**Hand-over after the visit: enclosed diesel generator set**

The customer runs cold stores and hires out standby power between seasons. They need a complete diesel generator set in its own weatherproof, sound-damped housing. We expect to build 150 a year.

**Electrical**
- The largest site load is 700 kW at power factor 0.8, on a 400/230 V, 50 Hz four-wire network.
- Their own cables rise from a trench below the control end: four of 240 mm² for each phase and for the neutral, with M12 lugs.
- It starts on a remote contact. Anyone outside must be able to stop it.

**Running**
- At least five hours at 700 kW without refuelling.
- Fuel that leaks must stay inside the set, with room for 110% of what it carries.
- It stands outdoors in rain and in air of up to 40 °C.
- People work nearby, so no more than 85 dB(A) at 7 m.
- Daily service is done from the ground, behind locks.

**Size and handling**
- With everything shut, at most 6.1 m long, 2.4 m wide and 2.8 m high. The exhaust may not pass that height when running either.
- At most 10 t dry.
- A crane must be able to lift it with full fuel. Their heavy forklift has blades 250 mm wide and 90 mm thick.

**Our side**
We are a steel fabricator and machine shop that also winds its own alternators. The engine is bought complete, with an SAE 0 housing and an SAE 18 flywheel. This volume doesn't pay for large press or moulding tools, and our press brake can't fold a deep, narrow box in one piece.

# The design

**How much machine 700 kW needs**

700 kW at power factor 0.8 is 875 kVA. I choose a 1000 kVA alternator, which gives 800 kW. Its full current is 1,000,000 / (√3 × 400) = 1443 A, and everything that carries the load's current is sized for that. Four poles at 1500 rpm give 50 Hz.

At the site's load the engine also covers about 42 kW of alternator loss and 44 kW for the fan, so 786 kW in all. A bought V8 of 880 kW covers that. Its torque is 880 × 9550 / 1500 = 5600 N m.

**Where the long, tall and heavy things go**

In line from one end stand the silencers, coolers, fan, engine, alternator and switchgear. Silencers on the roof would shorten the set. In their jackets they are 470 across, and on a 2530 roof that makes 3000, over the 2800 limit. They stand upright in a 1.1 m long end chamber instead, where the cooling air leaves.

A fuel tank at one end would be easy to reach. Its 1.07 t, about 2.3 m from the lifting line, would move the balance by 1.07 × 2.3 / 10.1 = 0.24 m between full and empty. I put the tank under the machines, where its middle lies 95 mm from the lifting posts.

**A shallow tank in a tray**

Cross bearers 130 deep carry the machines above the tank. The tank takes nearly the whole width between the skid's webs: 1.864 × 3.494 × 0.206 m inside, or 1340 L. With 5% left as air and 16 mm below the suction tube, about 1170 L can be used.

The tray runs from web to web. All 1340 L spread over 1.91 × 3.58 m would stand 196 mm deep, and the tray's walls are 321 high. Skid and tank are S235, laser-cut, folded and welded, which needs no special tools.

**One bearing fewer**

A two-bearing alternator with a flexible coupling has to be aligned on every set. I bolt the alternator's housing to the engine's SAE 0 face and let the crankshaft carry the front of the rotor. Three 2 mm steel discs join it to the flywheel, and a single 6318 bearing carries the rear. The bearing's outer ring is free to slide, because the crankshaft locates the rotor. The air gap is 3 mm.

The alternator's barrel is 10 mm plate, rolled, welded and then bored. In the housing only the adaptor and the end bracket are sand castings, because windows, ribs and bearing seat would take many welded pieces. The pair weighs about 5.3 t on eight rubber mounts, 660 kg each on average against a rating of 900. The load on the worst-placed mount has to be worked out before release.

**Sixteen cubic metres of air a second**

The radiator gives off 330 kW, the two charge coolers 180 and the alternator 42. At 16 m³/s the air warms by 552 / (16 × 1.15) = 30 K. What the hot surfaces of engine and exhaust add is still to be calculated.

Air enters through 3240 square holes of 25 mm, 2.0 m² in all, at about 8 m/s. Hoods behind the holes open upward, so rain runs out again and sound has no straight way out. A 1180 fan pushes the air through the coolers into the end chamber. Blowing it straight out of the end wall would resist the flow less, but would send heat and noise at people. It turns upward and leaves through a walkable grating.

**Parts that grow and rock**

The engine rocks on its mounts, so every charge and coolant pipe meets its cooler through a humped hose over a 100 mm gap. The coolers stand on their lower rail and have 10 mm to grow under the upper one. Two diagonal stays take the hoses' thrust.

About 2.9 m of exhaust pipe, 530 K hotter, grows by 2.9 × 0.014 × 530 = 22 mm. Bellows at the silencer, with 40 mm of travel, take it up. A flat tie holds each silencer's inlet to the cooler frame, so that the bellows are squeezed and the silencer isn't pushed over.

**A housing made of pans**

A housing welded in one piece would be stiff, but 5.3 m long and awkward to coat and repair. I bolt it together from 2 mm DC01 pans, laser-cut, folded and powder coated. Plain walls and roof carry 60 mm of acoustic foam. Doors, hoods and grille walls carry 25.

Four side doors reach the filters, batteries and fuel filler. A fifth reaches the controls. All lock, and all swing through 180 degrees.

**From the winding to the trench**

Terminal and breaker bars are copper, 60 × 15. Beside a 13.5 mm hole, 46.5 × 15 mm carry 1443 A, or 2.1 A/mm². How hot bars and breaker become in the closed cabinet, in air of 40 °C, isn't shown yet and must be settled before release. The load bars are 80 wide, so that four lugs a pole fit, two on each face. They stand 25 mm apart in a laminate comb that braces them in a short circuit. The gland plate is sunk 120 mm into the floor to give the cables room to bend.

The breaker cabinet is too deep to fold as a channel, so one side is welded on. A latching stop button sits on the outside of the end wall.

**Lifting it full**

Two S355 posts and a roof beam form a frame with two eyes, used under a spreader. Each eye takes 53 kN. Above the shackle hole two planes of 32 × 20 mm resist tearing: 53,000 / 1280 = 41 MPa, against 345 / √3 = 199 at yield for S355 plate 20 mm thick. Two fork tunnels cross the skid, one on each side of the centre of mass.

**What is bought**

Besides the engine I buy coolers, fan, mounts, bellows, grating, breaker, controller, instrument transformers, batteries, hinges, locks and a hand pump for coolant.

**Order of assembly**

1. Weld and test the tank, fix it in its tray, and build the skid round it.
2. Build the alternator, bolt it to the engine, and lower the pair onto the mounts.
3. Fit pipes, cooler pack and exhaust, then switchgear, batteries and cables.
4. Build and line the housing beside the set, and lower it over everything.
5. Fit the breaker's cover through the control doorway, hang the doors, and test under load.

**Check against the brief**

- Load of 700 kW: met by rating, with 786 of the engine's 880 kW in use. Its maker must confirm the 880 for 40 °C air. The alternator's full 800 kW would ask 886 kW of the engine, 6 more than it has.
- Five hours: about 6.5 by calculation, at 179 L/h. To be tested.
- Leaks: met. The tray holds 2190 L gross, and 110% is 1475.
- Size: met, at 5460 × 2160 × 2540 over toes, hinges and roof screws, against 6100 × 2400 × 2800. With the rain flaps open it is about 2700 high.
- Dry mass: to be tested on the scales. The estimate is 9.04 t.
- Crane: missed. The eyes won't tear, but their welds and the frame's bolts still need their sums, and the dry set hangs about 6 degrees tail down, because its centre of mass lies 156 mm behind the eyes. A trim sling to the rear towing holes levels it, but if it is forgotten the set swings at lift-off. The posts have to stand between the doors, so before release posts, beam and doorways must move back together until the eyes are over the centre of mass, and the battery isolator and side grilles must make room for them. New places for these, for the isolator's cables and for the exhaust hangers on the beam have still to be worked out, and the model still has the eyes ahead of the centre of mass. A test lift must then prove the frame.
- Forklift: met for blades of 250 × 90, as the tunnels are 348 × 104 inside. Lifting a full set on them is to be tested.
- Customer's cables, remote start and outside stop: met. Each load bar takes four M12 lugs, the gland plate has room for 18 glands against 16 cables, the remote contact has its own gland, and the stop is on the end wall.
- Ground-level service behind locks: met for daily work. The coolant cap is under a roof cover, 2.5 m up with no rail, and may be hot and under pressure. It is therefore only for complete refills, from a platform and with the engine cold. Topping up is done from the ground, also cold: a loose hand pump, supplied with the set, screws into the coolant drain in place of its outer plug, and the drain's valve is opened behind the engine door above it. The pump works against 1.9 m of coolant and at most the cap's 0.7 bar, 0.9 bar in all, and is bought for 2. Its non-return valve holds the coolant back, where a cap down there would lie below the coolant's level and spill it. Pumping ends 2 L after the low-level warning clears. The oil drain beside it has the same thread, so both plugs and both valves need labels. Pump and labels aren't in the model yet.
- 40 °C air and rain: to be tested. The housing's resistance is estimated at 225 Pa.
- 85 dB(A): to be tested. The end chamber has no splitters, only lining and a bend, and that is the first place to improve.
- With the breaker's cover off, the load terminals lie open toward the control doorway, so that work needs the set stopped and isolated, and the customer's cables locked off at their far end, since the site can feed them too.

design.py (build123d, millimetres) builds the pieces and their assembly, and ends with product, the parts list, where each made piece names the folder of its shop programs. Its other words: bodies: what moves as one, the first standing still; joins: how the copies of a body hold; joints: a tree, each at 0 in the pose drawn; stops: copies that meet at the end of a range; couples: gears, screws, belts and cables; order: each copy with the way it comes from, and how far; show: about six seconds of the product at work; yearly: how many are made in a year; spec: the ratings, loads, sizes and flows of such a product; drives: what moves each axis; tools: tool points with their payload; harnesses: wires and cables with their ends, holds and runs, cut to length. Part 1 of 9:

FILE: design.py
"""Enclosed diesel generator set, 1000 kVA, 400 V, 50 Hz.

x runs from the air outlet end (0) to the control end, y across from the centre line, z up from the floor.
"""

import math
from collections import defaultdict
from functools import cache

from build123d import *


def about(size, middle=0):
    """The two ends of a size that is centred on a place."""
    return middle - size / 2, middle + size / 2


def corners(u, v, at=(0, 0)):
    return [(a, b) for a in about(u, at[0]) for b in about(v, at[1])]


# ---------------------------------------------------------------- main sizes
LENGTH, WIDTH, HEIGHT = 5340, 2120, 2530  # canopy; height from the floor
HALF = WIDTH / 2
DECK = 480  # top of the skid
NEAR, FAR = SIDES = (-1, 1)  # the far side mirrors the near one
CRANK_Z = 950
FAN_Z = 1380
CLEARANCE = {4: 4.5, 5: 5.5, 6: 6.6, 6.3: 7, 8: 9, 10: 11, 12: 13.5, 16: 17.5, 20: 22}
CLINCH_HOLE = 8.7  # M6 clinch nut
DRAFT, CAST_WALL, CAST_R, ROOT_R = 2, 16, 8, 4  # sand castings; fillets of their walls and of their ribs

# ---------------------------------------------------------------- skid
SKID_T, SKID_R = 6, 9
RECESS = 100  # the web stands back from the side
WEB_OUT = HALF - RECESS
WEB_IN = WEB_OUT - SKID_T
LIP_Z = 350
TOE, TOE_RISE, TOE_TOP, TOE_CURL = 60, 115, 392, 36
TOW_X, TOW_Z, TOW_D = 90, 62, 62
END_MEMBER_Z, END_MEMBER_FLANGE, ROOT_GAP = 215, 90, 1.5
RIB_X, RIB_W, RIB_T = (885, 2685, 3030, 4995), 150, 4
RIB_SLOT_W, RIB_SLOTS = 55, ((42, 56), (178, 100), (314, 56))  # height of the middle, length
FORK_SPAN, FORK_W, FORK_H, FORK_NOSE = 1050, 360, 110, 70
ANCHOR_X, ANCHOR_D = (400, 1950, 4600), 22
BEARER_W, BEARER_H, BEARER_T = 200, 130, 8
SILENCER_X, COOLER_X, GUARD_X = 450, 1250, 1880  # bearers
MOUNT_X, MOUNT_Y = (2480, 3590, 4130, 4550), 470
MOUNT_H, MOUNT_PITCH, MOUNT_BASE_T = 90, 150, 8
MOUNT_BOLTS = [(0, v) for y in about(2 * MOUNT_Y) for v in about(MOUNT_PITCH, y)]
FLOOR_T = 4
REAR_FLOOR_X, FLOOR_DROP = (4660, 5240), 20
WELD_NUT, WELD_NUT_COLLAR = {10: (17, 8), 16: (24, 13)}, {10: (12.5, 1.15), 16: (18.8, 1.8)}  # DIN 929
CABLE_WELL, CABLE_WELL_T = (250, 406, 120), 3  # it sinks the gland plate under the breaker cabinet
CABLE_HOLE = [size - 2 * CABLE_WELL_T - 4 for size in CABLE_WELL[:2]]
DRAIN_X, DRAIN_Z, DRAIN_SOCKET_D, DRAIN_THREAD_L = {"coolant": 2100, "oil": 2260}, 410, 36, 20  # through the far side member
DRAIN_SOCKET_Y = (WEB_IN - SKID_T, HALF + SKID_T)

# fuel tank
TANK_X, TANK_W, TANK_H, TANK_T = (1100, 4600), 1870, 213, 3
TANK_L = TANK_X[1] - TANK_X[0]
BUND_X, BUND_Z = (TANK_X[0] - 20, REAR_FLOOR_X[0]), (SKID_T + FORK_H, 440)  # a tight tray from web to web holds more than the tank in it
BUND_DRAIN, TANK_LEDGE, TANK_RUNNER = (4150, BUND_Z[0] + 16), 7, (80, TANK_W + 20, 8)
TANK_Z = BUND_Z[0] + TANK_T + TANK_RUNNER[2]
TANK_TOP = TANK_Z + TANK_H
TANK_BEARER_X, TANK_BEARER_W = (1350, 4350), 120
TANK_BAFFLES, TANK_R = 3, 8
TANK_BAFFLE_X = [TANK_L * (k + 1) / (TANK_BAFFLES + 1) for k in range(TANK_BAFFLES)]
BAFFLE_TAB, BAFFLE_TAB_Y = 60, (-780, -470, -160, 160, 470, 780)  # welded through slots in the top, they tie it down
FILLER_AT, FILLER_D, FILLER_WALL, FILLER_H = (2700, -850), 60.3, 4, 400
FILLER_THREAD, FILLER_PITCH, FILLER_THREAD_L, CAP_DEPTH = 59.614, 2.309, 26, 18  # G2, which a tanker's coupling fits
SENDER_AT, SUCTION_AT, RETURN_AT, VENT_AT = (3250, 760), (2760, 830), (2950, 760), (3370, 820)
SENDER_DIP, SUCTION_DIP, RETURN_DIP, SENDER_HEAD, VENT_H = 215, 210, 170, (40, 28), FILLER_H + 50
TANK_BOSS_D, TANK_BOSS_H, TANK_PORT, PORT_PITCH = 45, 16, 24, 1.5

# ---------------------------------------------------------------- canopy
SHEET = 2  # also the inside radius of its bends
WALL_D = 70  # depth of the wall pans
BOLT_IN = 56  # bolt line behind the outer face
BOLT_EDGE, CHAMBER_BOLT_EDGE = 110, 28  # a wide panel's first bolt lies ahead of the side baffle, in reach from the hatch
FOOT_HOLE, FOOT_ROOM = 14, 50  # the foot bolts have 3 of play each way under their washers, and the linings end higher for a spanner
WALL_TOP, ROOF_SEAL_T, CHAMFER, ROOF_R = 2450, 3, 68, 4
WALL_H, EAVE = WALL_TOP - DECK, HEIGHT - CHAMFER
SKIRT_Z, SKIRT_SCREW_Z, SKIRT_PILOT = 2368, 2405, 5.4  # the roof's edge hangs over the side walls; tapping screws 6.3
SKIRT_OUT = ROOF_SEAL_T + SHEET
CORNER_W, NARROW_W, WIDE_W, DOOR_W, POST_W = 535, 525, 940, 835, 220
NARROW_X = CORNER_W + NARROW_W / 2
CHAMBER_X = CORNER_W + NARROW_W
WIDE_X = CHAMBER_X + WIDE_W / 2
POST_X = CHAMBER_X + WIDE_W + DOOR_W + POST_W / 2
DOOR_X = (POST_X - (POST_W + DOOR_W) / 2, POST_X + (POST_W + DOOR_W) / 2)
GRILLE_PANEL_W = LENGTH - DOOR_X[1] - DOOR_W / 2
SKIRT_SCREW_X = (25, 380, NARROW_X, 1110, 1480, 1860, *(x for door in DOOR_X for x in about(390, door)), 4050, 4470, 4890, LENGTH - 25)
SEAM_Z = (585, 1080, 1600, 2310)  # bolts between wall pans
LINING_T, THIN_LINING_T, LINING_EDGE, SLAB_W = 60, 25, 30, 1300
CORNER_LINING_W, STRIP_LINING_H, LINED_H = 335, 230, 1945
WALL_LINING_H = LINED_H - FOOT_ROOM

DOOR_Z, DOOR_H, DOOR_GAP, DOOR_D, DOOR_LIP = 690, 1335, 4, 32, 16
DOOR_MID = DOOR_Z + DOOR_H / 2
DOOR_RIB_H, DOOR_LINING = 190, (710, 540)
FRAME_IN, FRAME_RIM, SEAL_W = 40, 30, 12  # face of the door frame behind the wall's face
HINGE_Z, HINGE_L, HINGE_OUT, HINGE_D = (800, 1715, 1910), 76, 10, 18
HINGE_TAB, HINGE_TAB_W, HINGE_TAB_T = 66, 40, 8
HINGE_BASE_HOLES, HINGE_TAB_HOLES = ((-17, -26), (-17, 26)), ((32, 0), (52, 0))
LOCK_IN, LOCK_PLATE, LOCK_DISH, LOCK_RIVETS, LOCK_SQUARE, RIVET_HOLE = 95, 124, 92, 100, 8, 4.3
CAM_L, CAM_W, CAM_T, CAM_RAMP = 82, 26, 6, (16, 5)  # the ramp draws the door onto its seal
DOOR_SEAL_WALL = 2  # a hollow strip, squeezed from 12 to 8

GRILLE_HOLE, GRILLE_PITCH, GRILLE_COLUMNS = 25, 30, 18
HEADER_GRILLE_Z, HEADER_GRILLE_ROWS = 2200, 6
SIDE_GRILLE_X, SIDE_GRILLE_STEP, SIDE_GRILLE_Z, SIDE_GRILLE_ROWS = 4545, 580, (770, 1320, 1870), 9
END_GRILLE_Z, END_GRILLE_COLUMNS = (690, 1140, 1590, 2040), 24
HOOD_D, HEADER_HOOD_D, DEEP_HOOD_D, HOOD_T = 120, 190, 240, 1.5  # rain and sound hoods; together their mouths are as large as the grilles' holes
SIDE_HOOD, HEADER_HOOD, END_HOOD = (1150, 300), (570, 210), (750, 300)
HOOD_RISE = 16  # a hood's floor is level with the lowest holes, so that rain runs out again
SIDE_HOODS = {NEAR: ("Deep side hood", DEEP_HOOD_D), FAR: ("Side hood", HOOD_D)}  # the cabinets stand at the far wall
HOOD_BORDER, HOOD_MOUTH, LINING_CORNER = 50, 60, 10  # the wall's lining beside a hood, the room that it leaves above it, its corners

HATCH_W, HATCH_Z, HATCH_H, HATCH_RIM = 1370, 735, 1530, 50
HATCH_MID = HATCH_Z + HATCH_H / 2
HATCH_SCREWS = [(u, v) for u in (-655, 655) for v in (-720, 0, 720)]
HATCH_SEAL = (15, 12)  # width and free height
HATCH_SPACER = (24, 7, FRAME_IN - SHEET)  # outside, bore, length
GABLE_BOLT_Y, GABLE_BOLT_Z = 735, 2490
REAR_STRIP = 125
CONTROL_DOOR_Y = HALF - REAR_STRIP - DOOR_W / 2
CONTROL_DOOR_DROP = DOOR_Z - DECK  # that door has no sill, so that the load terminals lie open behind the breaker's cover
CONTROL_DOOR_H = DOOR_H + CONTROL_DOOR_DROP
INTAKE_W = WIDTH - 2 * REAR_STRIP - DOOR_W
INTAKE_Y = -HALF + REAR_STRIP + INTAKE_W / 2
STOP_AT = (-455, 1365)  # across the intake panel, height
WINDOW_AT, WINDOW_W, WINDOW_H = (-120, 340), 400, 320

ROOF_HALF = 950  # roof panels meet the edge rails here
OUTLET_OPENING, GRATING_CELLS, GRATING_PITCH, GRATING_BAR = (1008, 1840), (10, 57), (105, 33), (3, 25)  # a grating that carries a person
TAIL_OPENING, TAIL_BAND = ((SILENCER_X - 124, SILENCER_X + 205), 258), 6  # room for the rain caps to swing and to rise with the heat
FILLER_COVER, FILLER_COVER_BOLTS, FILLER_OPENING = 260, 220, 180
NOTCH_END, NOTCH_R = COOLER_X + FILLER_COVER / 2 - WIDE_X, 20  # in the lining under that cover

POST_D, POST_T, POST_TOP, POST_PLATE_T = 110, 6, 2390, 12
STEP_W, STEP_H, STEP_Z, STEP_PITCH, STEPS = 150, 156, 505, 277, 7
LOW_STEP = (500, 583)  # the lowest opening is cut short by the foot
POST_FOOT_BOLTS = [(u, (RECESS + SKID_T) / 2) for u in (-55, 55)]
POST_CAP_BOLTS = [(u, v) for u in (-60, 60) for v in (32, 78)]
POST_CAP_T, POST_BACK_T, POST_PAD_W, POST_PAD_T = 20, 4, 84, 20
SOLE_L = 190
BEAM_Z = POST_TOP + POST_PLATE_T
BEAM_H = HEIGHT - BEAM_Z
BEAM_BOLT_Y, BEAM_BOLT_Z = (-700, 0, 700), 2480
EYE_T, EYE_IN, SHACKLE_AT, SHACKLE_HOLE = 20, 110, (55, 78), 36  # for 8.5 t bow shackles under a spreader; the hole lies toward the alternator
BEAM_WELL = 3.5 * POST_T
GABLE_FLANGE_TOP = HEIGHT - WALL_D - 5

# ---------------------------------------------------------------- engine: bought, 90 degree V8
ENGINE_X = 2380
BLOCK_L, GEAR_CASE_L, HOUSING_L = 1120, 180, 180
HOUSING_FACE = BLOCK_L + HOUSING_L
BANK_ANGLE, BANK_DECK, BANK_W = 45, 540, 270
CYLINDER_PITCH, FIRST_CYLINDER = 250, {NEAR: 150, FAR: 210}
HEAD_H, HEAD_STUDS, HEAD_NUT_H = 190, (33, -63), 26  # neighbouring heads share their studs
HEAD_HALF = [(50, 130), (123, 62), (123, -105), (65, -160)]  # along the crankshaft, outboard
COVER_HALF = [(44, 126), (100, 72), (100, -112), (56, -156)]
COVER_FOOT, COVER_H, HUMP_H, INJECTOR_AT = 14, 70, 100, (-5, -12, 72)
SUMP_RAIL, GEAR_CASE_TOP, VALLEY, PUMP_TOP = -170, 555, 320, 510
JOURNAL_D = 140
FOOT_PAD_Y, FOOT_W, FOOT_T, FOOT_TOP = 385, 160, 15, -115
FOOT_Z = DECK + MOUNT_H - CRANK_Z
FOOT_REACH, CHEEK_T, CHEEK_IN = MOUNT_Y - FOOT_PAD_Y + 60, 10, 5  # gussets on both edges of a foot, set in for their welds
FOOT_BOLTS = corners(100, 60, (0, -172))
INTAKE_AT, INTAKE_D, INTAKE_FACE, INTAKE_FLANGE, INTAKE_BOLTS, INTAKE_BLOCK_T = (680, 250), 156, 66, 150, 116, 48
RAIL_AT, RAIL_D, RAIL_SEAT, RAIL_STUB_X = (350, 720), 70, 680, -80
BREATHER_AT, COOLANT_SENSOR_AT = ((x, -RAIL_AT[0], RAIL_AT[1] + RAIL_D / 2 + 5) for x in (450, 90))
BREATHER_NECK, COOLANT_SENSOR_H = 40, 25
TURBO_AT, TURBO_INLET_X, TURBO_INLET_D = (300, 830), 1010, 140
COMPRESSOR_X, TURBINE_X, VOLUTE_W, TURBINE_FOOT, TURBO_OUTLET = 1115, 1265, 96, 685, (1530, 180, 990)
BOOST_AT, BOOST_X = (190, 988), 1000
BOOST_FACE, BOOST_FLANGE, BOOST_CIRCLE, BOOST_FLANGE_T, STAY_Z = 220, 165, 135, 20, 855
CLEANER_AT, CLEANER_X, CLEANER_D, CLEANER_SEAT, CLEANER_CLIPS, CLEANER_CLIP_TURN = (450, 1070), (390, 670), 400, 860, 3, 35
THERMOSTAT_AT, THERMOSTAT_OUTLET, BYPASS_AT = (-142, -340, 670), (-260, 0, 785), (-163, -410, 262)
THERMOSTAT_BRACKET_X, FUEL_RAIL_AT, FUEL_FEED_X = -120, (425, 690), 330
NAME_PLATE, NAME_PLATE_AT = (262, 56, 1.5), (265, INTAKE_AT[0] + INTAKE_D / 2 + 3, 238)
PUMP_AT, PUMP_INLET, PUMP_FLANGE, PUMP_BOLTS = (-330, -25), (-125, -430, 85), 140, 108
OIL_FILTERS, OIL_FILTER_Y = ((44, 72), (173, 72), (110, -46)), -380
FUEL_FILTERS, FUEL_FILTER_Z = ((500, 420), (640, 420)), 40
STARTER_AT, DYNAMO_AT = (-400, -40), (-300, 325)
FAN_RISE = FAN_Z - CRANK_Z
FAN_BELT_X, CRANK_PULLEY_D, FAN_PULLEY_D = (-515, -455), 260, 300
DYNAMO_BELT_X, DYNAMO_DRIVE_D, DYNAMO_PULLEY_D, BELT_T = (-440, -420), 200, 80, 5
FAN_IDLER, FAN_TENSIONER = ((246, 215), 110), (-445, 245, 335)  # place and diameter of the idler; pivot and face of its arm
CHARGING_IDLER, CHARGING_TENSIONER = ((-71, 264), 70), (-410, -125, 322)
IDLER_MARGIN, IDLER_STUD, TENSIONER_ARM_T = 4, 20, 18
FAN_FLANGE_X, FAN_BOLT_CIRCLE = -640, 180
DIPSTICK_AT, OIL_FILLER_AT, OIL_DRAIN = (765, 540, 120), (310, 530, 60), (-10, 150, -380)
OIL_SENSOR_AT, PICKUP_AT, HEATER_PORTS = (760, 365, -90), (BLOCK_L + 65, 405, 0), ((-120, 385, -50), (-40, 385, 130))
PULLEY_COVER_X, PULLEY_COVER_T, DAMPER_D = (-568, -412), 1.5, 380
BELT_COVER_SEAT, BELT_COVER_EARS, BELT_COVER_EAR_D = PULLEY_COVER_X[1] - PULLEY_COVER_T, ((55, 636), (55, -206)), 44
ACTUATOR_AT = (70, 0, 590)  # socket of the injection pump's fuel actuator

# SAE 0 housing and SAE 18 flywheel
SAE_BORE, SAE_CIRCLE, SAE_FLANGE, SAE_BOLTS = 647.7, 679.5, 712, 16
DISC_D, DISC_CIRCLE, DISC_FLOOR, DISC_BOLTS = 571.5, 542.9, 15.7, 6
SAE_X = ENGINE_X + HOUSING_FACE

# ---------------------------------------------------------------- cooling
CORE_D, CORE_H, HEADER_H, FIN_D = 220, 1280, 150, 200
COOLER_H = CORE_H + 2 * HEADER_H
RADIATOR_W, CHARGE_COOLER_W, CHARGE_Y = 1000, 340, INTAKE_AT[0]
STUB_RISE, STUB_L = (CORE_H + HEADER_H) / 2, 100
STUB_X = COOLER_X + CORE_D / 2 + STUB_L
PACK_W, PACK_D, PACK_T, PACK_FLANGE, PACK_RAIL_H, PACK_FOOT_T = 1704, 260, 4, 60, 35, 12
PACK_TOP = FAN_Z + COOLER_H / 2 + PACK_RAIL_H
PACK_BOLT_Y = PACK_W / 2 + 35
PACK_STAY, PACK_STAY_X, PACK_STAY_LEAN = (40, 3), SILENCER_X + 20, 30  # square tube; the stays take the hoses' thrust to the silencer bearer
PACK_STAY_Y, PACK_STAY_RUN = PACK_W / 2 + 32, COOLER_X - PACK_D / 2 - PACK_STAY_X
PACK_STAY_L = PACK_STAY_RUN / math.sin(math.radians(PACK_STAY_LEAN))
PACK_STAY_TOP = DECK + PACK_FOOT_T + PACK_STAY_L * math.cos(math.radians(PACK_STAY_LEAN))
PACK_FOOT_BOLTS = {x: [(u, side * y) for side in SIDES] for x, u, y in ((SILENCER_X, -40, PACK_STAY_Y), (COOLER_X, 50, 818))}  # by bearer
COOLER_FLOAT, COOLER_BUSH, COOLER_SEAL_W = 10, (36, 10.5, 24), 30  # the coolers stand on the lower rail; their tops rise in rubber bushes under the upper one
COOLER_TOP = COOLER_H / 2 - COOLER_FLOAT
BAFFLE_EDGE, BAFFLE_FLAP, STAY_NOTCH = HALF - WALL_D - 30, (68, 3), (60, 100)  # the canopy's flanges pass the steel by 30 and brush the flaps aside
SHROUD_BOLT_Z, BAFFLE_BOLT_Y, BAFFLE_BOLT_UP = (-580, 0, 580), (-600, 0, 600), 22
BAFFLE_TOP = HEIGHT - SHEET - LINING_T - 2
SHROUD_D, SHROUD_H, SHROUD_SEAL_W = 240, 1250, 20
SHROUD_X = COOLER_X + PACK_D / 2 + SHROUD_D
FAN_D, FAN_GAP, FAN_BLADES, FAN_RING_L = 1180, 12, 8, 115
GUARD_R, GUARD_EYE, GUARD_L, GUARD_WIRE, GUARD_PITCH, GUARD_BOLT_R, GUARD_FEET = 625, 92, 172, 3.5, 11.5, 660, (-60, -20, 20, 60)
BELT_GUARD_Y, BELT_GUARD_W, BELT_GUARD_H, BELT_GUARD_X = 510, 170, 735, 1900
BELT_GUARD_T, BELT_GUARD_FOOT, BELT_GUARD_LIP, BELT_GUARD_EDGE = 3, 55, 90, 20
BOTTLE_AT, BOTTLE = (1950, -800, 1255), (145, 80, 210)
BOTTLE_NIPPLE = (-25, BOTTLE[1] / 2, BOTTLE[2] + 22)
BOTTLE_STAND_X, BOTTLE_STAND_T, BOTTLE_BOLTS = 1912, 4, ((-42, 50), (42, 50))
HOT_D, COLD_D, WATER_D = 88.9, 127, 101.6
PIPE_WALL, BEAD_WALL = {HOT_D: 3.2, WATER_D: 3.6, COLD_D: 4.5}, {HOT_D: 2, WATER_D: 2.1, COLD_D: 1.9}
HOSE_WALL, HOSE_LAP, CLIP_W, CLAMP_IN = 5, 50, 18, 28  # a hose laps each pipe's end; its clamp sits behind the bead
PIPE_GAP, SLEEVE_GAP, HUMP, BEAD = 100, 10, (36, 10), (4, 5)  # the humps let the engine rock against the coolers; beads: more diameter, length
COLLAR_T, COLLAR_BORE = 12, COLD_D - 2 * PIPE_WALL[COLD_D]
HOT_BORE, WATER_BORE = (d - 2 * PIPE_WALL[d] for d in (HOT_D, WATER_D))
GASKET_T = 1
EXPANSION_TANK, EXPANSION_BOLT_Y, EXPANSION_FOOT_T = (220, 250, 240), (-145, 145), 6  # 13 L over the radiator, with a level switch
EXPANSION_LEG, EXPANSION_SPIGOT = (24, 20), 24  # it rides on the radiator, on legs that pass freely through the rail
EXPANSION_Z = FAN_Z + COOLER_TOP + EXPANSION_LEG[1]
O_RING, O_RING_GROOVE, O_RING_DOWN = (42.5, 3.55), 4.8, 12  # ISO 3601, squeezed by 22%
COOLANT_PORT, COOLANT_NECK_H, OVERFLOW_AT, LEVEL_SWITCH_AT = 48, 55, (60, 0, 35), (EXPANSION_TANK[0] / 2 + 20, 60, 70)
RADIATOR_DRAIN = (CORE_D / 2 + 35, 400, 30 - COOLER_H / 2)

# ---------------------------------------------------------------- service side
SERVICE_AT, SERVICE_STAND, SERVICE_T = (MOUNT_X[0], 800, DECK), (150, 90, 560), 5  # the sizes below count from the foot of its web
EAR_T = 6
SEPARATOR_AT, SEPARATOR_D, SEPARATOR_L = (0, 68, 470), 108, 210
SEPARATOR_BOLTS = [(x, EAR_T, SERVICE_STAND[2] - 20) for x in about(80)]
SEPARATOR_OUT, SEPARATOR_IN = ((110, y, SEPARATOR_AT[2]) for y in about(56, SEPARATOR_AT[1]))
HEATER_AT, HEATER_D, HEATER_H, HEATER_BOX_H = (-140, -50, 90), 100, 300, 60
HEATER_BOLTS = [(-SERVICE_STAND[0] / 2 - EAR_T, HEATER_AT[1], HEATER_AT[2] + z) for z in (-22, HEATER_H + 58)]
HEATER_IN, HEATER_OUT, HEATER_GLAND = (Vector(HEATER_AT) + at for at in ((0, -85, 100), (0, 0, HEATER_H + 35), (20, -72, HEATER_BOX_H / 2)))
VALVE_STEM, VALVE_L, VALVE_SWING, LEVER_W = (0, 30, 36), 105, 90, 20
HEATER_HOSE_D, HEATER_CABLE_D = 24, 7.1

# ---------------------------------------------------------------- exhaust
EXHAUST_D, EXHAUST_WALL, EXHAUST_Y, EXHAUST_Z, ELBOW_R = 168, 2.6, TURBO_AT[0], 2295, 152
EXHAUST_FLANGE, EXHAUST_CIRCLE, EXHAUST_BOLTS, EXHAUST_FLANGE_T = 265, 225, 8, 12  # DN150 PN6
RISER_X, RISER_Y, RISER_Z = ENGINE_X + TURBO_OUTLET[0], TURBO_OUTLET[1], CRANK_Z + TURBO_OUTLET[2]
EXHAUST_SLANT = (EXHAUST_Y - RISER_Y) / (RISER_X - SILENCER_X)  # the pipes pass inboard of the air cleaners and spread toward the silencers
ELBOW_X = SILENCER_X + round(math.hypot(RISER_X - SILENCER_X, EXHAUST_Y - RISER_Y), 2)  # along the pipe, as are the sizes of its lagging
EXHAUST_GASKET_T = 2  # EN 1514-1, full face
BELLOWS_Z = RISER_Z + EXHAUST_GASKET_T
BELLOWS_L, BELLOWS_FOLDS, BELLOWS_PITCH, BELLOWS_FOLD_H = EXHAUST_Z - ELBOW_R - BELLOWS_Z, 9, 14, 11
HANGER_T, HANGER_LIFT, HANGER_BOLTS = 6, 22, ((-70, 135), (30, 135))
HANGER_X = POST_X + (POST_W + HANGER_T) / 2
PIPE_SADDLE_X, PIPE_SADDLE_W, RAIL_NOTCH = 1131, 230, (130, 16)
SILENCER_D, SILENCER_Z, SILENCER_T, SILENCER_END_T = 420, (1000, 2430), 1.5, 3
SILENCER_BAFFLE_Z, TAIL_PIPE_Z = (1400, 1900), (1180, HEIGHT - 15)
BAFFLE_HOLES, BAFFLE_HOLE_D, WEEP_HOLE = 6, 100, 8
FLAP_HINGE, FLAP_SWING, FLAP_ARM = (100, 5), 75, 6
SILENCER_INLET, INLET_FLANGE_T, JACKET_T = (SILENCER_X + 180, SILENCER_X + 336), 16, 25
INLET_FACE = SILENCER_INLET[1] + INLET_FLANGE_T
EXHAUST_RUN = (INLET_FACE + EXHAUST_GASKET_T + BELLOWS_L, ELBOW_X - ELBOW_R)
LAGGING_X, LAGGING_D = ((EXHAUST_RUN[0], HANGER_X - 8), (HANGER_X + 17, EXHAUST_RUN[1])), 204
LAGGING_WINDOW, PIPE_PLAY = about(64, PIPE_SADDLE_X), 1  # the warm pipe slides in hanger and saddle, into the bellows at the silencer
STAND_W, STAND_L, STAND_T, STAND_FLANGE, STAND_WEB_H, STAND_BOLTS = 360, 160, 5, 90, 360, corners(100, 240)
TIE_T, TIE_Z, TIE_W, TIE_LEG, TIE_BAR, TIE_TAB = 4, FAN_Z + COOLER_H / 2, 240, 25, 50, 120  # it anchors a silencer's inlet to the cooler frame, and flexes as the silencer rises
TIE_BOLT_Y = [y for side in SIDES for y in about(60, side * (EXHAUST_Y - 20))]

# ---------------------------------------------------------------- alternator; x counts from the SAE face
DISC_T, DISCS, DISC_BORE = 2, 3, 160
HUB_FACE = DISCS * DISC_T - DISC_FLOOR
HUB_D, HUB_FLANGE, HUB_CIRCLE, HUB_END, CLAMP_RING_T = 200, 280, 240, 200, 10
ROTOR_FAN_X, ROTOR_FAN_D, ROTOR_FAN_T, ROTOR_FAN_L, ROTOR_FAN_BLADES = 168, 680, 10, 72, 11
HUB_BOLTS, ROTOR_FAN_BOLTS = 12, 6
BARREL_X, BARREL_ID, BARREL_OD = (240, 1140), 786, 806
REGISTER_D, SPIGOT_L, SPIGOT_PLAY = 790, 6, 0.1
FAN_BAFFLE_T, FAN_EYE, BOND_LINE = 3, 520, 0.2  # the rotor passes through the eye
REGISTER_L = SPIGOT_L + BOND_LINE + FAN_BAFFLE_T
LANDING_BAR, LANDING_BARS, LANDING_REACH, LEAD_IN = (40, 20), 6, 50, 1  # the bars reach past the core: a shoulder in front, a wider bore behind
CORE_LUG, LUG_PLAY = (12, 8), 1  # two lugs of the laminations straddle one bar as a key; shrink fit and end welds take the torque
ADAPTOR_NECK, ADAPTOR_CONE = 646, (75, 112)
RING_OD, RING_T, RING_CIRCLE, RING_BOLTS = 880, 20, 845, 12
WINDOW_X, WINDOW_L = (124, 210), 300
SCREEN_X, SCREEN_T, SCREEN_ARC, SCREEN_SCREW = (116, 212), 1.5, 179.5, 86
SCREEN_SLOT, SCREEN_SLOT_ANGLES = (82, 8), [window + 1.5 * k for window in (-60, 0, 60) for k in range(-14, 15)]
INLET_SLOTS, INLET_SLOT, INLET_PITCH = (2, 14), (70, 8), (73, 10.5)
CORE_X, STATOR_OD, STATOR_BORE, AIR_GAP = (410, 970), 750, 500, 3
STATOR_SLOTS, STATOR_SLOT = 60, (13, 48)
POLE_W, POLE_ROOT, POLE_NECK, SHOE_W, COIL_T = 170, 130, 195, 280, 42
END_PLATE_T, DAMPER_BAR_D, DAMPER_HOLE, DAMPER_CIRCLE, DAMPER_PROUD = 20, 12, 12.2, 462, 4
DAMPER_BARS = [pole + step for pole in range(0, 360, 90) for step in (-20, 0, 20)]
BRACE_T, BRACE_WALL = 25, 10
RETAINER_T, RETAINER_BORE = 35, 462
HUB_SEAT, CORE_SEAT, RECTIFIER_SEAT, EXCITER_SEAT, SHRINK = 130, 160, 120, 110, 0.08
HUB_KEY, CORE_KEY = (32, 18, 160), (40, 22, 400)  # DIN 6885
RECTIFIER_X, RECTIFIER_D, RECTIFIER_T, RECTIFIER_HUB, DIODE_CIRCLE = 1100, 280, 12, (156, 38), 210
DIODE_ANGLES, DIODE_PLATE_SCREWS, DIODE_PLATE_T, DIODE_H = (-36, 0, 36), (-60, 60), 10, 25
VARISTOR_D, VARISTOR_TAB_T = 24, 1
RECTIFIER_TURN, FIELD_LEAD_R, FIELD_LEAD_HOLE = -64, (110, 126), 10
EXCITER_X, EXCITER_OD, EXCITER_BORE, EXCITER_GAP = (1190, 1260), 380, 262, 1
STATOR_HEADS, FIELD_HEADS, ARMATURE_HEADS = ((251, 320), 130), ((134, 170), 32), ((94, 128), 24)  # radii and overhang of the end turns
COIL_SPAN, COIL_SIDE, COIL_SLANT, COIL_LAYERS = 60, (20, 15), (18, 104), ((267, 275), (303, 307))  # stator coils: degrees; section, reach and radii of their ends
LAYER_WRAP = (586, 536)  # outside and bore of the insulation between the layers
BEARING_X, BEARING = 1312, (90, 190, 43)  # 6318; its cap keeps 14 from the exciter's end turns
BOSS_END, CAP_SPIGOT, CAP_T, CAP_CIRCLE = BEARING_X + 57, 2.5, 10, 224
CAP_FLOAT = 1.5  # the crankshaft locates the rotor, so the bearing's outer ring is free both ways
CAP_SEAT = BEARING_X - CAP_FLOAT - CAP_SPIGOT
CAP_D, CAP_BORE, CAP_RECESS = CAP_CIRCLE + 26, EXCITER_SEAT + 1, BEARING[1] - 20
END_FLOAT, END_WEB_X, INLET_SCREW_CIRCLE = 3, 1176, 760
AIR_HOLES, AIR_HOLE_D, AIR_HOLE_CIRCLE, GREASE_AT = 8, 150, 596, (BOSS_END + 8, 0, 60)
ALTERNATOR_FOOT_X, ALTERNATOR_FOOT_Y, ALTERNATOR_FOOT_T, GUSSET_T = (340, 980), (200, 530), 20, 15
LUG_X, EYE_W, EYE_D, EYE_Z = (330, 700), 100, 48, 52
PLINTH_X, PLINTH_W, PLINTH_Z, PLINTH_H = (790, 1086), 460, 450, 116.3
LEAD_HOLE_X, LEAD_HOLE_W = (970, 1070), 300
PLINTH_BOLTS = corners(220, 400, (sum(PLINTH_X) / 2, 0))

# ---------------------------------------------------------------- switchgear and controls
CABINET_X, CABINET_Y, CABINET = 4750, 686, (450, 920, 450)  # back wall; width, height, depth
CABINET_FEET, CABLE_HOLE_X = corners(370, 410, (225, 0)), 185
GLAND_PLATE, GLAND_PLATE_T, GLAND_PLATE_SCREWS, GLAND_WINDOW = (230, 386), 3, (210, 366), (190, 346)  # drilled on site for up to 18 glands M40
BOX_FLANGE, BOX_SCREW_IN, COVER_RIM = 18, 11, 14
SIDE_TAB, COVER_TAB_UP, COVER_TAB_IN = (40, 24), 100, 17
BAR_W, BAR_T, BAR_HOLES, POLE_X = 60, 15, (20, 60), (-150, -50, 50, 150)  # L1, L2, L3, N
INSULATOR_D, INSULATOR_H = 50, 70
BAR_IN = SHEET + INSULATOR_H + BAR_T / 2
BAR_X = CABINET_X + BAR_IN
BREAKER_UP, BREAKER_BACK, BREAKER = 490, 290, (400, 330, 150)
PAD_RISE, PAD_L, BAR_REACH, BAR_RISE, BAR_POST, BAR_R = 110, 80, 285, 175, 65, 25
LOAD_IN, LOAD_DROP, LOAD_BAR_W, LOAD_PITCH, LOAD_HOLES = 155, 140, 80, 105, 40  # bar end 80: four lugs for 240 mm2 a pole, two on each face
LOAD_BARS = dict(zip(("Load bar L1", "Load bar L2", "Load bar L3", "Load bar N"), POLE_X))
COMB_UP, COMB_T, COMB_IN, COMB_BOLT_IN, COMB_THREAD_L = 311, 20, (113, 175), 126, 25  # it braces the load bars against each other
COMB_BOLT_AT = (COMB_UP + COMB_T / 2, COMB_BOLT_IN)
BREAKER_BOLTS, BREAKER_BASE_T, BREAKER_RAIL_T, TRIP_AT = corners(200, 80), 10, 8, (0, BREAKER[1] / 2 + 14, 25)
TOGGLE_IN, TOGGLE_SWING, TOGGLE_W, TOGGLE_T = 110, 40, 50, 20
CT_IN, CT_TOP = 160, 57
TAP_FUSE, TAP_FUSE_OUT, TAP_T = (56, 16, 20), (48, 21, 20), 2  # holders on the bars: body, terminal, tab
GLAND_D, GLAND_PLAY, GLAND_PAIR, LINK_PLATE_T = 40, 0.3, 60, 6  # M40 x 1.5
LINK_D, LINK_CONDUIT_D, LUG_L, LUG_T = 28.4, 47.8, 100, 8  # 400 mm2
TERMINAL_BOX = (660, 330, 580)
TERMINAL_X = SAE_X + sum(LEAD_HOLE_X) / 2
TERMINAL_BOX_END = TERMINAL_X + BAR_IN
TERMINAL_BOX_X, TERMINAL_BOX_Z = TERMINAL_BOX_END - TERMINAL_BOX[1], CRANK_Z + PLINTH_Z
TERMINAL_PITCH, TERMINAL_RISE, TERMINAL_BAR_L, TERMINAL_POSTS = 80, 70, 200, (-28, 28)
TERMINALS = [((1.5 - k) * TERMINAL_PITCH, 1610 + k * TERMINAL_RISE) for k in range(4)]  # y and z of each bar's middle
TERMINAL_HOLE, TERMINAL_GLANDS_Z = TERMINAL_BAR_L / 2 - BAR_HOLES[0], TERMINALS[0][1] + 1.5 * TERMINAL_RISE + TERMINAL_BAR_L / 2 - BAR_HOLES[0]
LEAD_CLEAT = (112, 440, 10)
REGULATOR, REGULATOR_HOLES, REGULATOR_UP, STANDOFF_H = (140, 100), [*corners(124, 84), (18, -42)], 380, 12
REGULATOR_TERMINALS, BOARD_T = {"J1": 0, "J2": 45, "J3": -38.75}, 1.6
CONTROL_X, CONTROL_Y, CONTROL = 4980, 670, (460, 500, 220)
BOBBIN_D, BOBBIN_H, BOBBINS = 40, 30, corners(140, 340, (110, 0))
CONTROL_Z = DECK + CABINET[1] + BOBBIN_H
FASCIA_SEAL = (10, 13)  # width, and height when shut: squeezed from 18
FASCIA_IN = CONTROL[2] + FASCIA_SEAL[1]
FASCIA_HINGE, FASCIA_HINGE_L, KNUCKLE = (-CONTROL[0] / 2 - 8.5, CONTROL[1] / 2, CONTROL[2] - 3), 400, (8, 30)
LATCH_AT, LATCH_GRIP, LATCH_CAM = (CONTROL[0] / 2 - 42, CONTROL[1] / 2), FASCIA_SEAL[1] + 2 * SHEET, (32, 12, 3)
GEAR_PLATE, GEAR_PLATE_BOLTS, GEAR_PLATE_IN = (400, 430), (370, 400), 14
DIN_RAIL_L, DIN_RAIL_UP, DIN_SCREWS = 360, (120, 335), (-170, 170)
MODULE, NOSE_H, RELAY_PITCH, CHARGER_PITCH, STRIP_PITCH, STRIP_WAYS = 18, 45, 9, 7.5, 6.2, 24  # DIN 43880 devices, and the pitch of their terminals
RAIL_DEVICES = {"Miniature breaker": (MODULE, 86, 44, 68), "Sensing breaker": (3 * MODULE, 86, 44, 68), "Relay": (27, 80, 26, 70), "Battery charger": (140, 110, 58, 62),
                **dict.fromkeys(("Terminal strip", "Test terminal strip"), (150, 50, 30, 40))}  # width, height, depth of the shoulders and of the nose
DUCT, DUCT_UP, DUCT_PITCH, DUCT_SLOT, DUCT_T = (330, 36, 45), (212, 446), 25, 13, 1.5
DUCT_BEAD = (0.5, (DUCT[2] - 4.5, DUCT[2] - 3))  # depth and heights
PILOT_HOLE = 3.8  # for tapping screws 4.8
CONTROLLER_UP, CONTROLLER_CUTOUT, CONTROL_STOP = 330, (220, 160), (130, 130)
CONTROLLER_PLUGS, PLUG_PITCH, PLUG_DROP, CONTROLLER_D = {"DC": (-70, 10), "CAN": (-20, 3), "V": (25, 7), "CT": (75, 6)}, 5.08, 50, 42  # place and pins
DISPLAY, DISPLAY_AT = (120, 64, 2, 3), (0, 32, -10)
BUTTON_HOLE, BUTTON_STROKE, STOP_DEPTH = 22.5, 5, 50
BATTERY, BATTERY_AT, BATTERY_GAP = (353, 175, 190), (MOUNT_X[1], -760), (40, 0.5)
TRAY, TRAY_T, TRAY_BOLTS, CLAMP_BOLTS = (752.5, 357, 40), 3, (-50, 50), (-140, 140)
CLAMP_BRIM, CLAMP_DROP = 16, 28
POST_STUD, LUG_GAP = (0, 30, 15), 4
BOOT, BOOT_WALL, BOOT_MOUTH = (about(42), (-31, 52), (0.5, 42)), 2, (28, 38)  # spans about the post; width and height of the cables' mouths
ISOLATOR_STAND = (100, 25)  # just inside the near alternator door
ISOLATOR_AT, ISOLATOR_SCREWS, ISOLATOR_STUDS, ISOLATOR_D = (3140, ISOLATOR_STAND[1] - FLOOR_T - WEB_IN, 850), ((-27, 27), (27, -27)), (-17, 17), 30

# ---------------------------------------------------------------- cable ways
CABLE_TRAY, CABLE_TRAY_PITCH = (1100, 50, 20), 100
SIDE_TRAY_AT, HEATER_TRAY_AT, CROSS_TRAY_AT = (4070, 610, DECK), (3000, 670, DECK), (MOUNT_X[1] - (BEARER_W + CABLE_TRAY[1]) / 2, 150, 400)
SADDLE_H = 6
FUEL_NIPPLE_X, FUEL_NIPPLE_Y, FUEL_NIPPLE_Z = (460, 570), 520, FUEL_FILTER_Z + 22
FUEL_HOSE_D, HOSE_TAIL, HOSE_TAIL_BORE = 21, (25, 35), 9.5  # DN12, swaged ends
STARTER_PLUS, STARTER_MINUS, STARTER_COIL, DYNAMO_STUD = (-200, -52, 70), (-270, -74, 0), (-200, -30, 102), (-308, 0, -78)
FUSE_AT, FUSE_HOLDER, FUSE_SCREWS = (740, -335, 70), (70, 26, 20), (-21, 21)
START_RELAY_AT, START_RELAY, RELAY_STUD_Z = (1020, -335, 100), (70, 45, 60), {"supply": -14, "solenoid": 14}
ENGINE_SADDLES = [((-80, -350, 200), (0, -1, 0)), *(((x, -371, 180), (0, -1, -1)) for x in range(300, 761, 115))]
ENGINE_UNIT_AT, ENGINE_SOCKET, SUMP_SADDLE = (940, 335, 0), (60, 70, -60), (930, -260, -290)
SENSOR_SADDLES = [((x, 371, 180), (0, 1, -1)) for x in (880, 980, 1080)]
GOVERNOR_SADDLES = [*(((x, 371, 180), (0, 1, -1), (1, 0, 0)) for x in range(700, 0, -210)), ((-60, 350, 388), (0, 1, 0), (0, 0, 1)),
                    *(((-60, y, GEAR_CASE_TOP), (0, 0, 1), (0, 1, 0)) for y in (250, -130))]
HOUSING_SADDLE = (BLOCK_L + 45, STARTER_AT[0] - 74, STARTER_AT[1])
FOOT_EARTH, SKID_EARTH, EARTH_GLAND_AT = (4640, 330), (350, 125), (160, 40)
CANOPY_EARTH, FLOOR_EARTH = (STOP_AT[0], 590), (5210, INTAKE_Y - STOP_AT[0])  # a stud on the intake panel, a bolt in the rear floor
LOOM_HOLE, LOOM_HOLE_AT = 32, (40, 60)  # across the control cabinet, from its back
LOOM_GLAND_AT, CONTROL_EARTH, FASCIA_EARTH = (50, 55), (130, 130), (-185, 70)
SMALL_GLANDS = {"stop": (50, 110), "site": (50, 160), "heater": (100, 110)}
FASCIA_SADDLE = (-185, 330)
CONDUIT_D, EARTH_D, STOP_CABLE_D = 23.1, 16.6, 6.9


# ================================================================ features that many pieces share
X, Y, Z = Vector(1, 0, 0), Vector(0, 1, 0), Vector(0, 0, 1)
CUT = Mode.SUBTRACT


def polar(radius, degrees):
    return radius * math.cos(math.radians(degrees)), radius * math.sin(math.radians(degrees))


def bolt_circle(x, circle, count, start=0):
    """Points on a circle about the x axis."""
    return [(x, *polar(circle / 2, start + k * 360 / count)) for k in range(count)]


def facing(point, out):
    return Plane(tuple(point), z_dir=out).location


def plane_y(y):
    """A sketch plane with x to the right and z up."""
    return Plane.XZ.offset(-y)


def block(xs, ys, zs, radius=0, along=None, mode=Mode.ADD):
    """A box between limits; its edges along one axis, or all of them, may be rounded."""
    low, high = zip(*(sorted(limits) for limits in (xs, ys, zs)))
    box = Solid.make_box(*(b - a for a, b in zip(low, high)), Plane(low))
    if radius:
        box = box.fillet(radius, box.edges().filter_by(along) if along else box.edges())
    add(box, mode=mode)


def bosses(places, way, diameter, length, mode=Mode.ADD):
    add([Solid.make_cylinder(diameter / 2, length, Plane(tuple(at), z_dir=way)) for at in places], mode=mode)


def drill(places, way, diameter, depth):
    bosses(places, way, diameter, depth, CUT)


def outline(points, radius=0):
    """A closed outline. A point's third number rounds that corner; radius rounds them all."""
    with BuildSketch() as sketch:
        with BuildLine():
            Polyline(*(point[:2] for point in points), close=True)
        make_face()
        if radius:
            fillet(sketch.vertices(), radius)
        for u, v, corner in (point for point in points if len(point) == 3):
            fillet(sketch.vertices().sort_by_distance((u, v))[0], corner)
    return sketch.sketch


def wrapped(wheels, extra=0):
    """The outline of a band round wheels (centre, diameter), listed anticlockwise."""
    runs = [math.degrees(math.atan2(b[1] - a[1], b[0] - a[0]) - math.acos((da - db) / 2 / math.dist(a, b))) for (a, da), (b, db) in zip(wheels, wheels[1:] + wheels[:1])]
    arcs = [[Vector(at) + Vector(polar(d / 2 + extra, runs[k - 1] + (runs[k] - runs[k - 1]) % 360 * part)) for part in (0, 0.5, 1)] for k, (at, d) in enumerate(wheels)]
    with BuildSketch() as sketch:
        with BuildLine():
            for k, arc in enumerate(arcs):
                Line(arcs[k - 1][-1], arc[0])
                ThreePointArc(*arc)
        make_face()
    return sketch.sketch


def prism(sketch, axis, limits, mode=Mode.ADD):
    """Extrudes a sketch between two limits; it is drawn in (y, z), (x, z) or (x, y) for the axis X, Y or Z."""
    low, high = sorted(limits)
    plane = Plane.YZ.offset(low) if axis == X else plane_y(low) if axis == Y else Plane.XY.offset(low)
    extrude(plane * sketch, high - low, dir=axis, mode=mode)


def turned(profile, centre=(0, 0), radius=0, mode=Mode.ADD):
    """Revolves (x, radius) points about a line along x through (y, z)."""
    revolve(Pos(0, *centre) * outline(profile, radius), Axis((0, *centre), X), mode=mode)


def ring(span, outside, inside, mode=Mode.ADD):
    turned([(span[0], inside / 2), (span[0], outside / 2), (span[1], outside / 2), (span[1], inside / 2)], mode=mode)


def folded(points, t, radius):
    """Section of a bent sheet from the corners of its middle line and the inside radius."""
    ways = [(Vector(b) - Vector(a)).normalized() for a, b in zip(points, points[1:])]
    normals = [Z.cross(way) for way in ways]
    mitres = [normals[0], *((a + b) / (1 + a.dot(b)) for a, b in zip(normals, normals[1:])), normals[-1]]
    turns = [math.copysign(1, a.cross(b).Z) for a, b in zip(ways, ways[1:])]
    with BuildSketch() as sketch:
        with BuildLine():
            faces = {side: [Vector(p) + m * side * t / 2 for p, m in zip(points, mitres)] for side in SIDES}
            for side, face in faces.items():
                FilletPolyline(*face, radius=[radius + t * (turn != side) for turn in turns])
            for end in (0, -1):
                Line(faces[NEAR][end], faces[FAR][end])
        make_face()
    return sketch.sketch


def channel(width, height, t, radius):
    """Section of a folded channel: its back lies on the first axis, its legs reach to the given height, up or down."""
    back = math.copysign(t / 2, height)
    left, right = about(width - t)
    return folded([(left, height), (left, back), (right, back), (right, height)], t, radius)


def flange(a, b, out, up, depth, t=SHEET, lip=0):
    """Folds a flange toward up along the outer corner line a to b. The flat sheet ends 2 t short of that line; out points away from it."""
    a, b = Vector(a), Vector(b)
    line = [(-2.5 * t, t / 2), (-t / 2, t / 2)] + ([(-t / 2, depth - t / 2), (-lip, depth - t / 2)] if lip else [(-t / 2, depth)])
    extrude(Plane(a, x_dir=out, z_dir=out.cross(up)) * folded(line, t, t), (b - a).length, dir=(b - a).normalized())


def pan(xs, ys, depth, t=SHEET, sides="LRBT", lip=0):
    """A sheet on z = 0 with flanges folded up at its left, right, bottom and top, relieved at the corners. Left and right may have a return lip."""
    x0, x1, y0, y1 = (edge + way * 2 * t * (side in sides) for edge, way, side in zip((*xs, *ys), (1, -1, 1, -1), "LRBT"))
    block((x0, x1), (y0, y1), (0, t))
    for side, x, out in (("L", xs[0], -X), ("R", xs[1], X)):
        if side in sides:
            flange((x, y0), (x, y1), out, Z, depth, t, lip)
    for side, y, out in (("B", ys[0], -Y), ("T", ys[1], Y)):
        if side in sides:
            flange((x0, y), (x1, y), out, Z, depth, t)


def grille(plane, centres, columns, rows, hole=(GRILLE_HOLE, GRILLE_HOLE), pitch=(GRILLE_PITCH, GRILLE_PITCH), t=SHEET):
    """Punches fields of rectangular holes through a sheet that lies on the plane."""
    rim = Wire.make_rect(columns * pitch[0], rows * pitch[1])
    holes = [Wire.make_rect(*hole).moved(spot) for spot in GridLocations(*pitch, columns, rows).local_locations]
    for field, mode in ((Face(rim), CUT), (Face(rim, holes), Mode.ADD)):
        add([Solid.extrude(field, Z * t).moved(plane.location * Pos(*centre)) for centre in centres], mode=mode, clean=False)


def pipe(points, diameter, radius, wall=0, mode=Mode.ADD):
    """A bent rod or tube through the corners of its centre line."""
    with BuildLine() as path:
        FilletPolyline(*points, radius=radius)
    with BuildSketch(Plane(tuple(points[0]), z_dir=Vector(points[1]) - Vector(points[0]))) as section:
        Circle(diameter / 2)
        if wall:
            Circle(diameter / 2 - wall, mode=CUT)
    sweep(section.sketch, path.wire(), mode=mode)


def mirrored(piece, plane=Plane.XZ):
    return mirror(piece, about=plane)


def make_tube(outside, inside, length):
    """Tube, ring or washer along z from 0."""
    with BuildPart() as tube:
        with BuildSketch():
            Circle(outside / 2)
            Circle(inside / 2, mode=CUT)
        extrude(amount=length)
    return tube.part

def make_slab(width, height, t, radius=0, openings=(), holes=(), hole_d=0):
    """A flat piece, centred, from z = 0; openings are (x, y, width, height)."""
    with BuildPart() as slab:
        with BuildSketch() as sketch:
            Rectangle(width, height)
            if radius:
                fillet(sketch.vertices(), radius)
            for x, y, w, h in openings:
                with Locations((x, y)):
                    Rectangle(w, h, mode=CUT)
            if holes:
                with Locations(*holes):
                    Circle(hole_d / 2, mode=CUT)
        extrude(amount=t)
    return slab.part


# ================================================================ standard parts
HEXAGON = {6: (10, 4, 5.2), 8: (13, 5.3, 6.8), 10: (16, 6.4, 8.4), 12: (18, 7.5, 10.8), 16: (24, 10, 14.8), 20: (30, 12.5, 18)}  # flats, head, nut
ROUND_HEAD = {4: (8, 3.1), 4.8: (9.5, 3.7), 5: (9.5, 3.7), 6: (10.5, 3.3), 6.3: (12, 5.2), 8: (14, 4.4)}
SEMS_WASHER = {8: (24, 2), 12: (27, 2.5)}


def make_bolt(d, length):
    flats, head, _ = HEXAGON[d]
    with BuildPart() as bolt:
        with BuildSketch():
            RegularPolygon(flats / 2, 6, major_radius=False)
        extrude(amount=head)
        bosses([(0, 0, 0)], -Z, d, length)
    return bolt.part


def make_sems_bolt(d, length):
    """A bolt with a captive washer, whose underside is at z = 0."""
    with BuildPart() as bolt:
        bosses([(0, 0, 0)], Z, *SEMS_WASHER[d])
        add(Pos(0, 0, SEMS_WASHER[d][1]) * make_bolt(d, length))
    return bolt.part


def make_nut(d):
    flats, _, height = HEXAGON[d]
    with BuildPart() as nut:
        with BuildSketch():
            RegularPolygon(flats / 2, 6, major_radius=False)
            Circle(d / 2, mode=CUT)
        extrude(amount=height)
    return nut.part


def make_screw(d, length, domed=True):
    across, head = ROUND_HEAD[d]
    with BuildPart() as screw:
        bosses([(0, 0, 0)], Z, across, head)
        (fillet if domed else chamfer)(screw.edges().sort_by(Axis.Z)[-1], 0.7 * head)
        with BuildSketch(Plane.XY.offset(head)):
            RegularPolygon(0.3 * d, 6, major_radius=False)
        extrude(amount=-head / 2, mode=CUT)
        bosses([(0, 0, 0)], -Z, d, length)
    return screw.part


def make_bar_nut():
    with BuildPart() as nut:
        add(make_tube(27, 12, 2.5))
        add(Pos(0, 0, 2.5) * make_nut(12))
    return nut.part


def make_terminal_stud(d):
    """The stud of a bought unit with its own nut, over room for the cable's eye."""
    with BuildPart() as stud:
        bosses([(0, 0, 0)], Z, d, LUG_GAP + d + 1)
        add(Pos(0, 0, LUG_GAP) * make_nut(d))
    return stud.part


def make_weld_stud():
    with BuildPart() as stud:
        bosses([(0, 0, 0)], Z, 6, 16)
    return stud.part


def make_tie_saddle():
    """The bundle lies on it along x."""
    with BuildPart() as saddle:
        half = [(7, SADDLE_H - 0.75), (7, 0.75), (16, 0.75)]
        prism(folded([(-u, v) for u, v in reversed(half)] + half, 1.5, 1), Y, about(10))
    return saddle.part


def make_weld_nut(d):
    flats, height = WELD_NUT[d]
    with BuildPart() as nut:
        with BuildSketch():
            RegularPolygon(flats / 2, 6, major_radius=False)
        extrude(amount=height)
        bosses([(0, 0, 0)], -Z, *WELD_NUT_COLLAR[d])
        drill([(0, 0, height)], -Z, d, 2 * height)
    return nut.part


def make_rivet():
    with BuildPart() as rivet:
        with BuildSketch(Plane.XZ):
            Polygon((0, -6.4), (2, -5.8), (3.5, -4), (2, -4), (2, 0), (3.5, 0), (2, 1.8), (0, 2.4), align=None)
        revolve(axis=Axis.Z)
    return rivet.part


def make_clinch_nut():
    with BuildPart() as nut:
        bosses([(0, 0, 0)], Z, 11, 4)
        bosses([(0, 0, 0)], -Z, CLINCH_HOLE, 0.9)
        drill([(0, 0, 4)], -Z, 6, 5)
    return nut.part


# ================================================================ skid
def edge_bolts(width, middle=0):
    """Where a wall pan is bolted to the skid."""
    first, last = about(width, middle)
    return [first + (CHAMBER_BOLT_EDGE if width == WIDE_W else BOLT_EDGE), last - BOLT_EDGE, *([middle] if width > 1100 else [])]


WALL_BAYS = [(CORNER_W, CORNER_W / 2), (NARROW_W, NARROW_X), (WIDE_W, WIDE_X), *((DOOR_W, x) for x in DOOR_X), (GRILLE_PANEL_W, LENGTH - GRILLE_PANEL_W / 2)]
SIDE_BOLT_X = sorted(x for bay in WALL_BAYS for x in edge_bolts(*bay))
FRONT_BOLT_Y = [*edge_bolts(HATCH_W), *about(HATCH_W + 2 * BOLT_EDGE)]
REAR_BOLT_Y = edge_bolts(INTAKE_W, INTAKE_Y) + edge_bolts(DOOR_W, CONTROL_DOOR_Y)
FORK_X = about(FORK_SPAN, POST_X)
TOE_HEEL = TOE + 30


def drain_holes():
    drill([(x, RECESS, DRAIN_Z) for x in DRAIN_X.values()], -Y, DRAIN_SOCKET_D + 0.3, RECESS + SKID_T)


def make_side_member(drains=False):
    """Web and sole, drawn as on the far side: y = 0 is the web's outer face."""
    mid, bend = SKID_T / 2, SKID_T + SKID_R
    across = (-SKID_T, RECESS)
    with BuildPart() as member:
        prism(folded([(-mid, DECK - SKID_T), (-mid, mid), (RECESS, mid)], SKID_T, SKID_R), X, (-TOE, LENGTH + TOE))
        for end, way in ((0, 1), (LENGTH, -1)):
            block((end - way * TOE, end + way * SKID_T), across, (LIP_Z, DECK), mode=CUT)
            sled = [(-TOE, 0), (TOE_HEEL, 0), (TOE_HEEL, bend), (TOE - bend, bend), (-TOE, TOE_RISE)]
            prism(outline([(end + way * x, z) for x, z in sled]), Y, across, CUT)
            drill([(end + way * TOW_X, 0, TOW_Z)], -Y, TOW_D, SKID_T)
        for x in FORK_X:
            block(about(FORK_W + 1, x), (-SKID_T, SKID_R), (0, BUND_Z[0] + 0.5), mode=CUT)
        drill([(x, RECESS / 2, 0) for x in ANCHOR_X], Z, ANCHOR_D, SKID_T)
        if drains:
            drain_holes()
            drill([(BUND_DRAIN[0], 0, BUND_DRAIN[1])], -Y, TANK_PORT + 2, SKID_T)
    return member.part
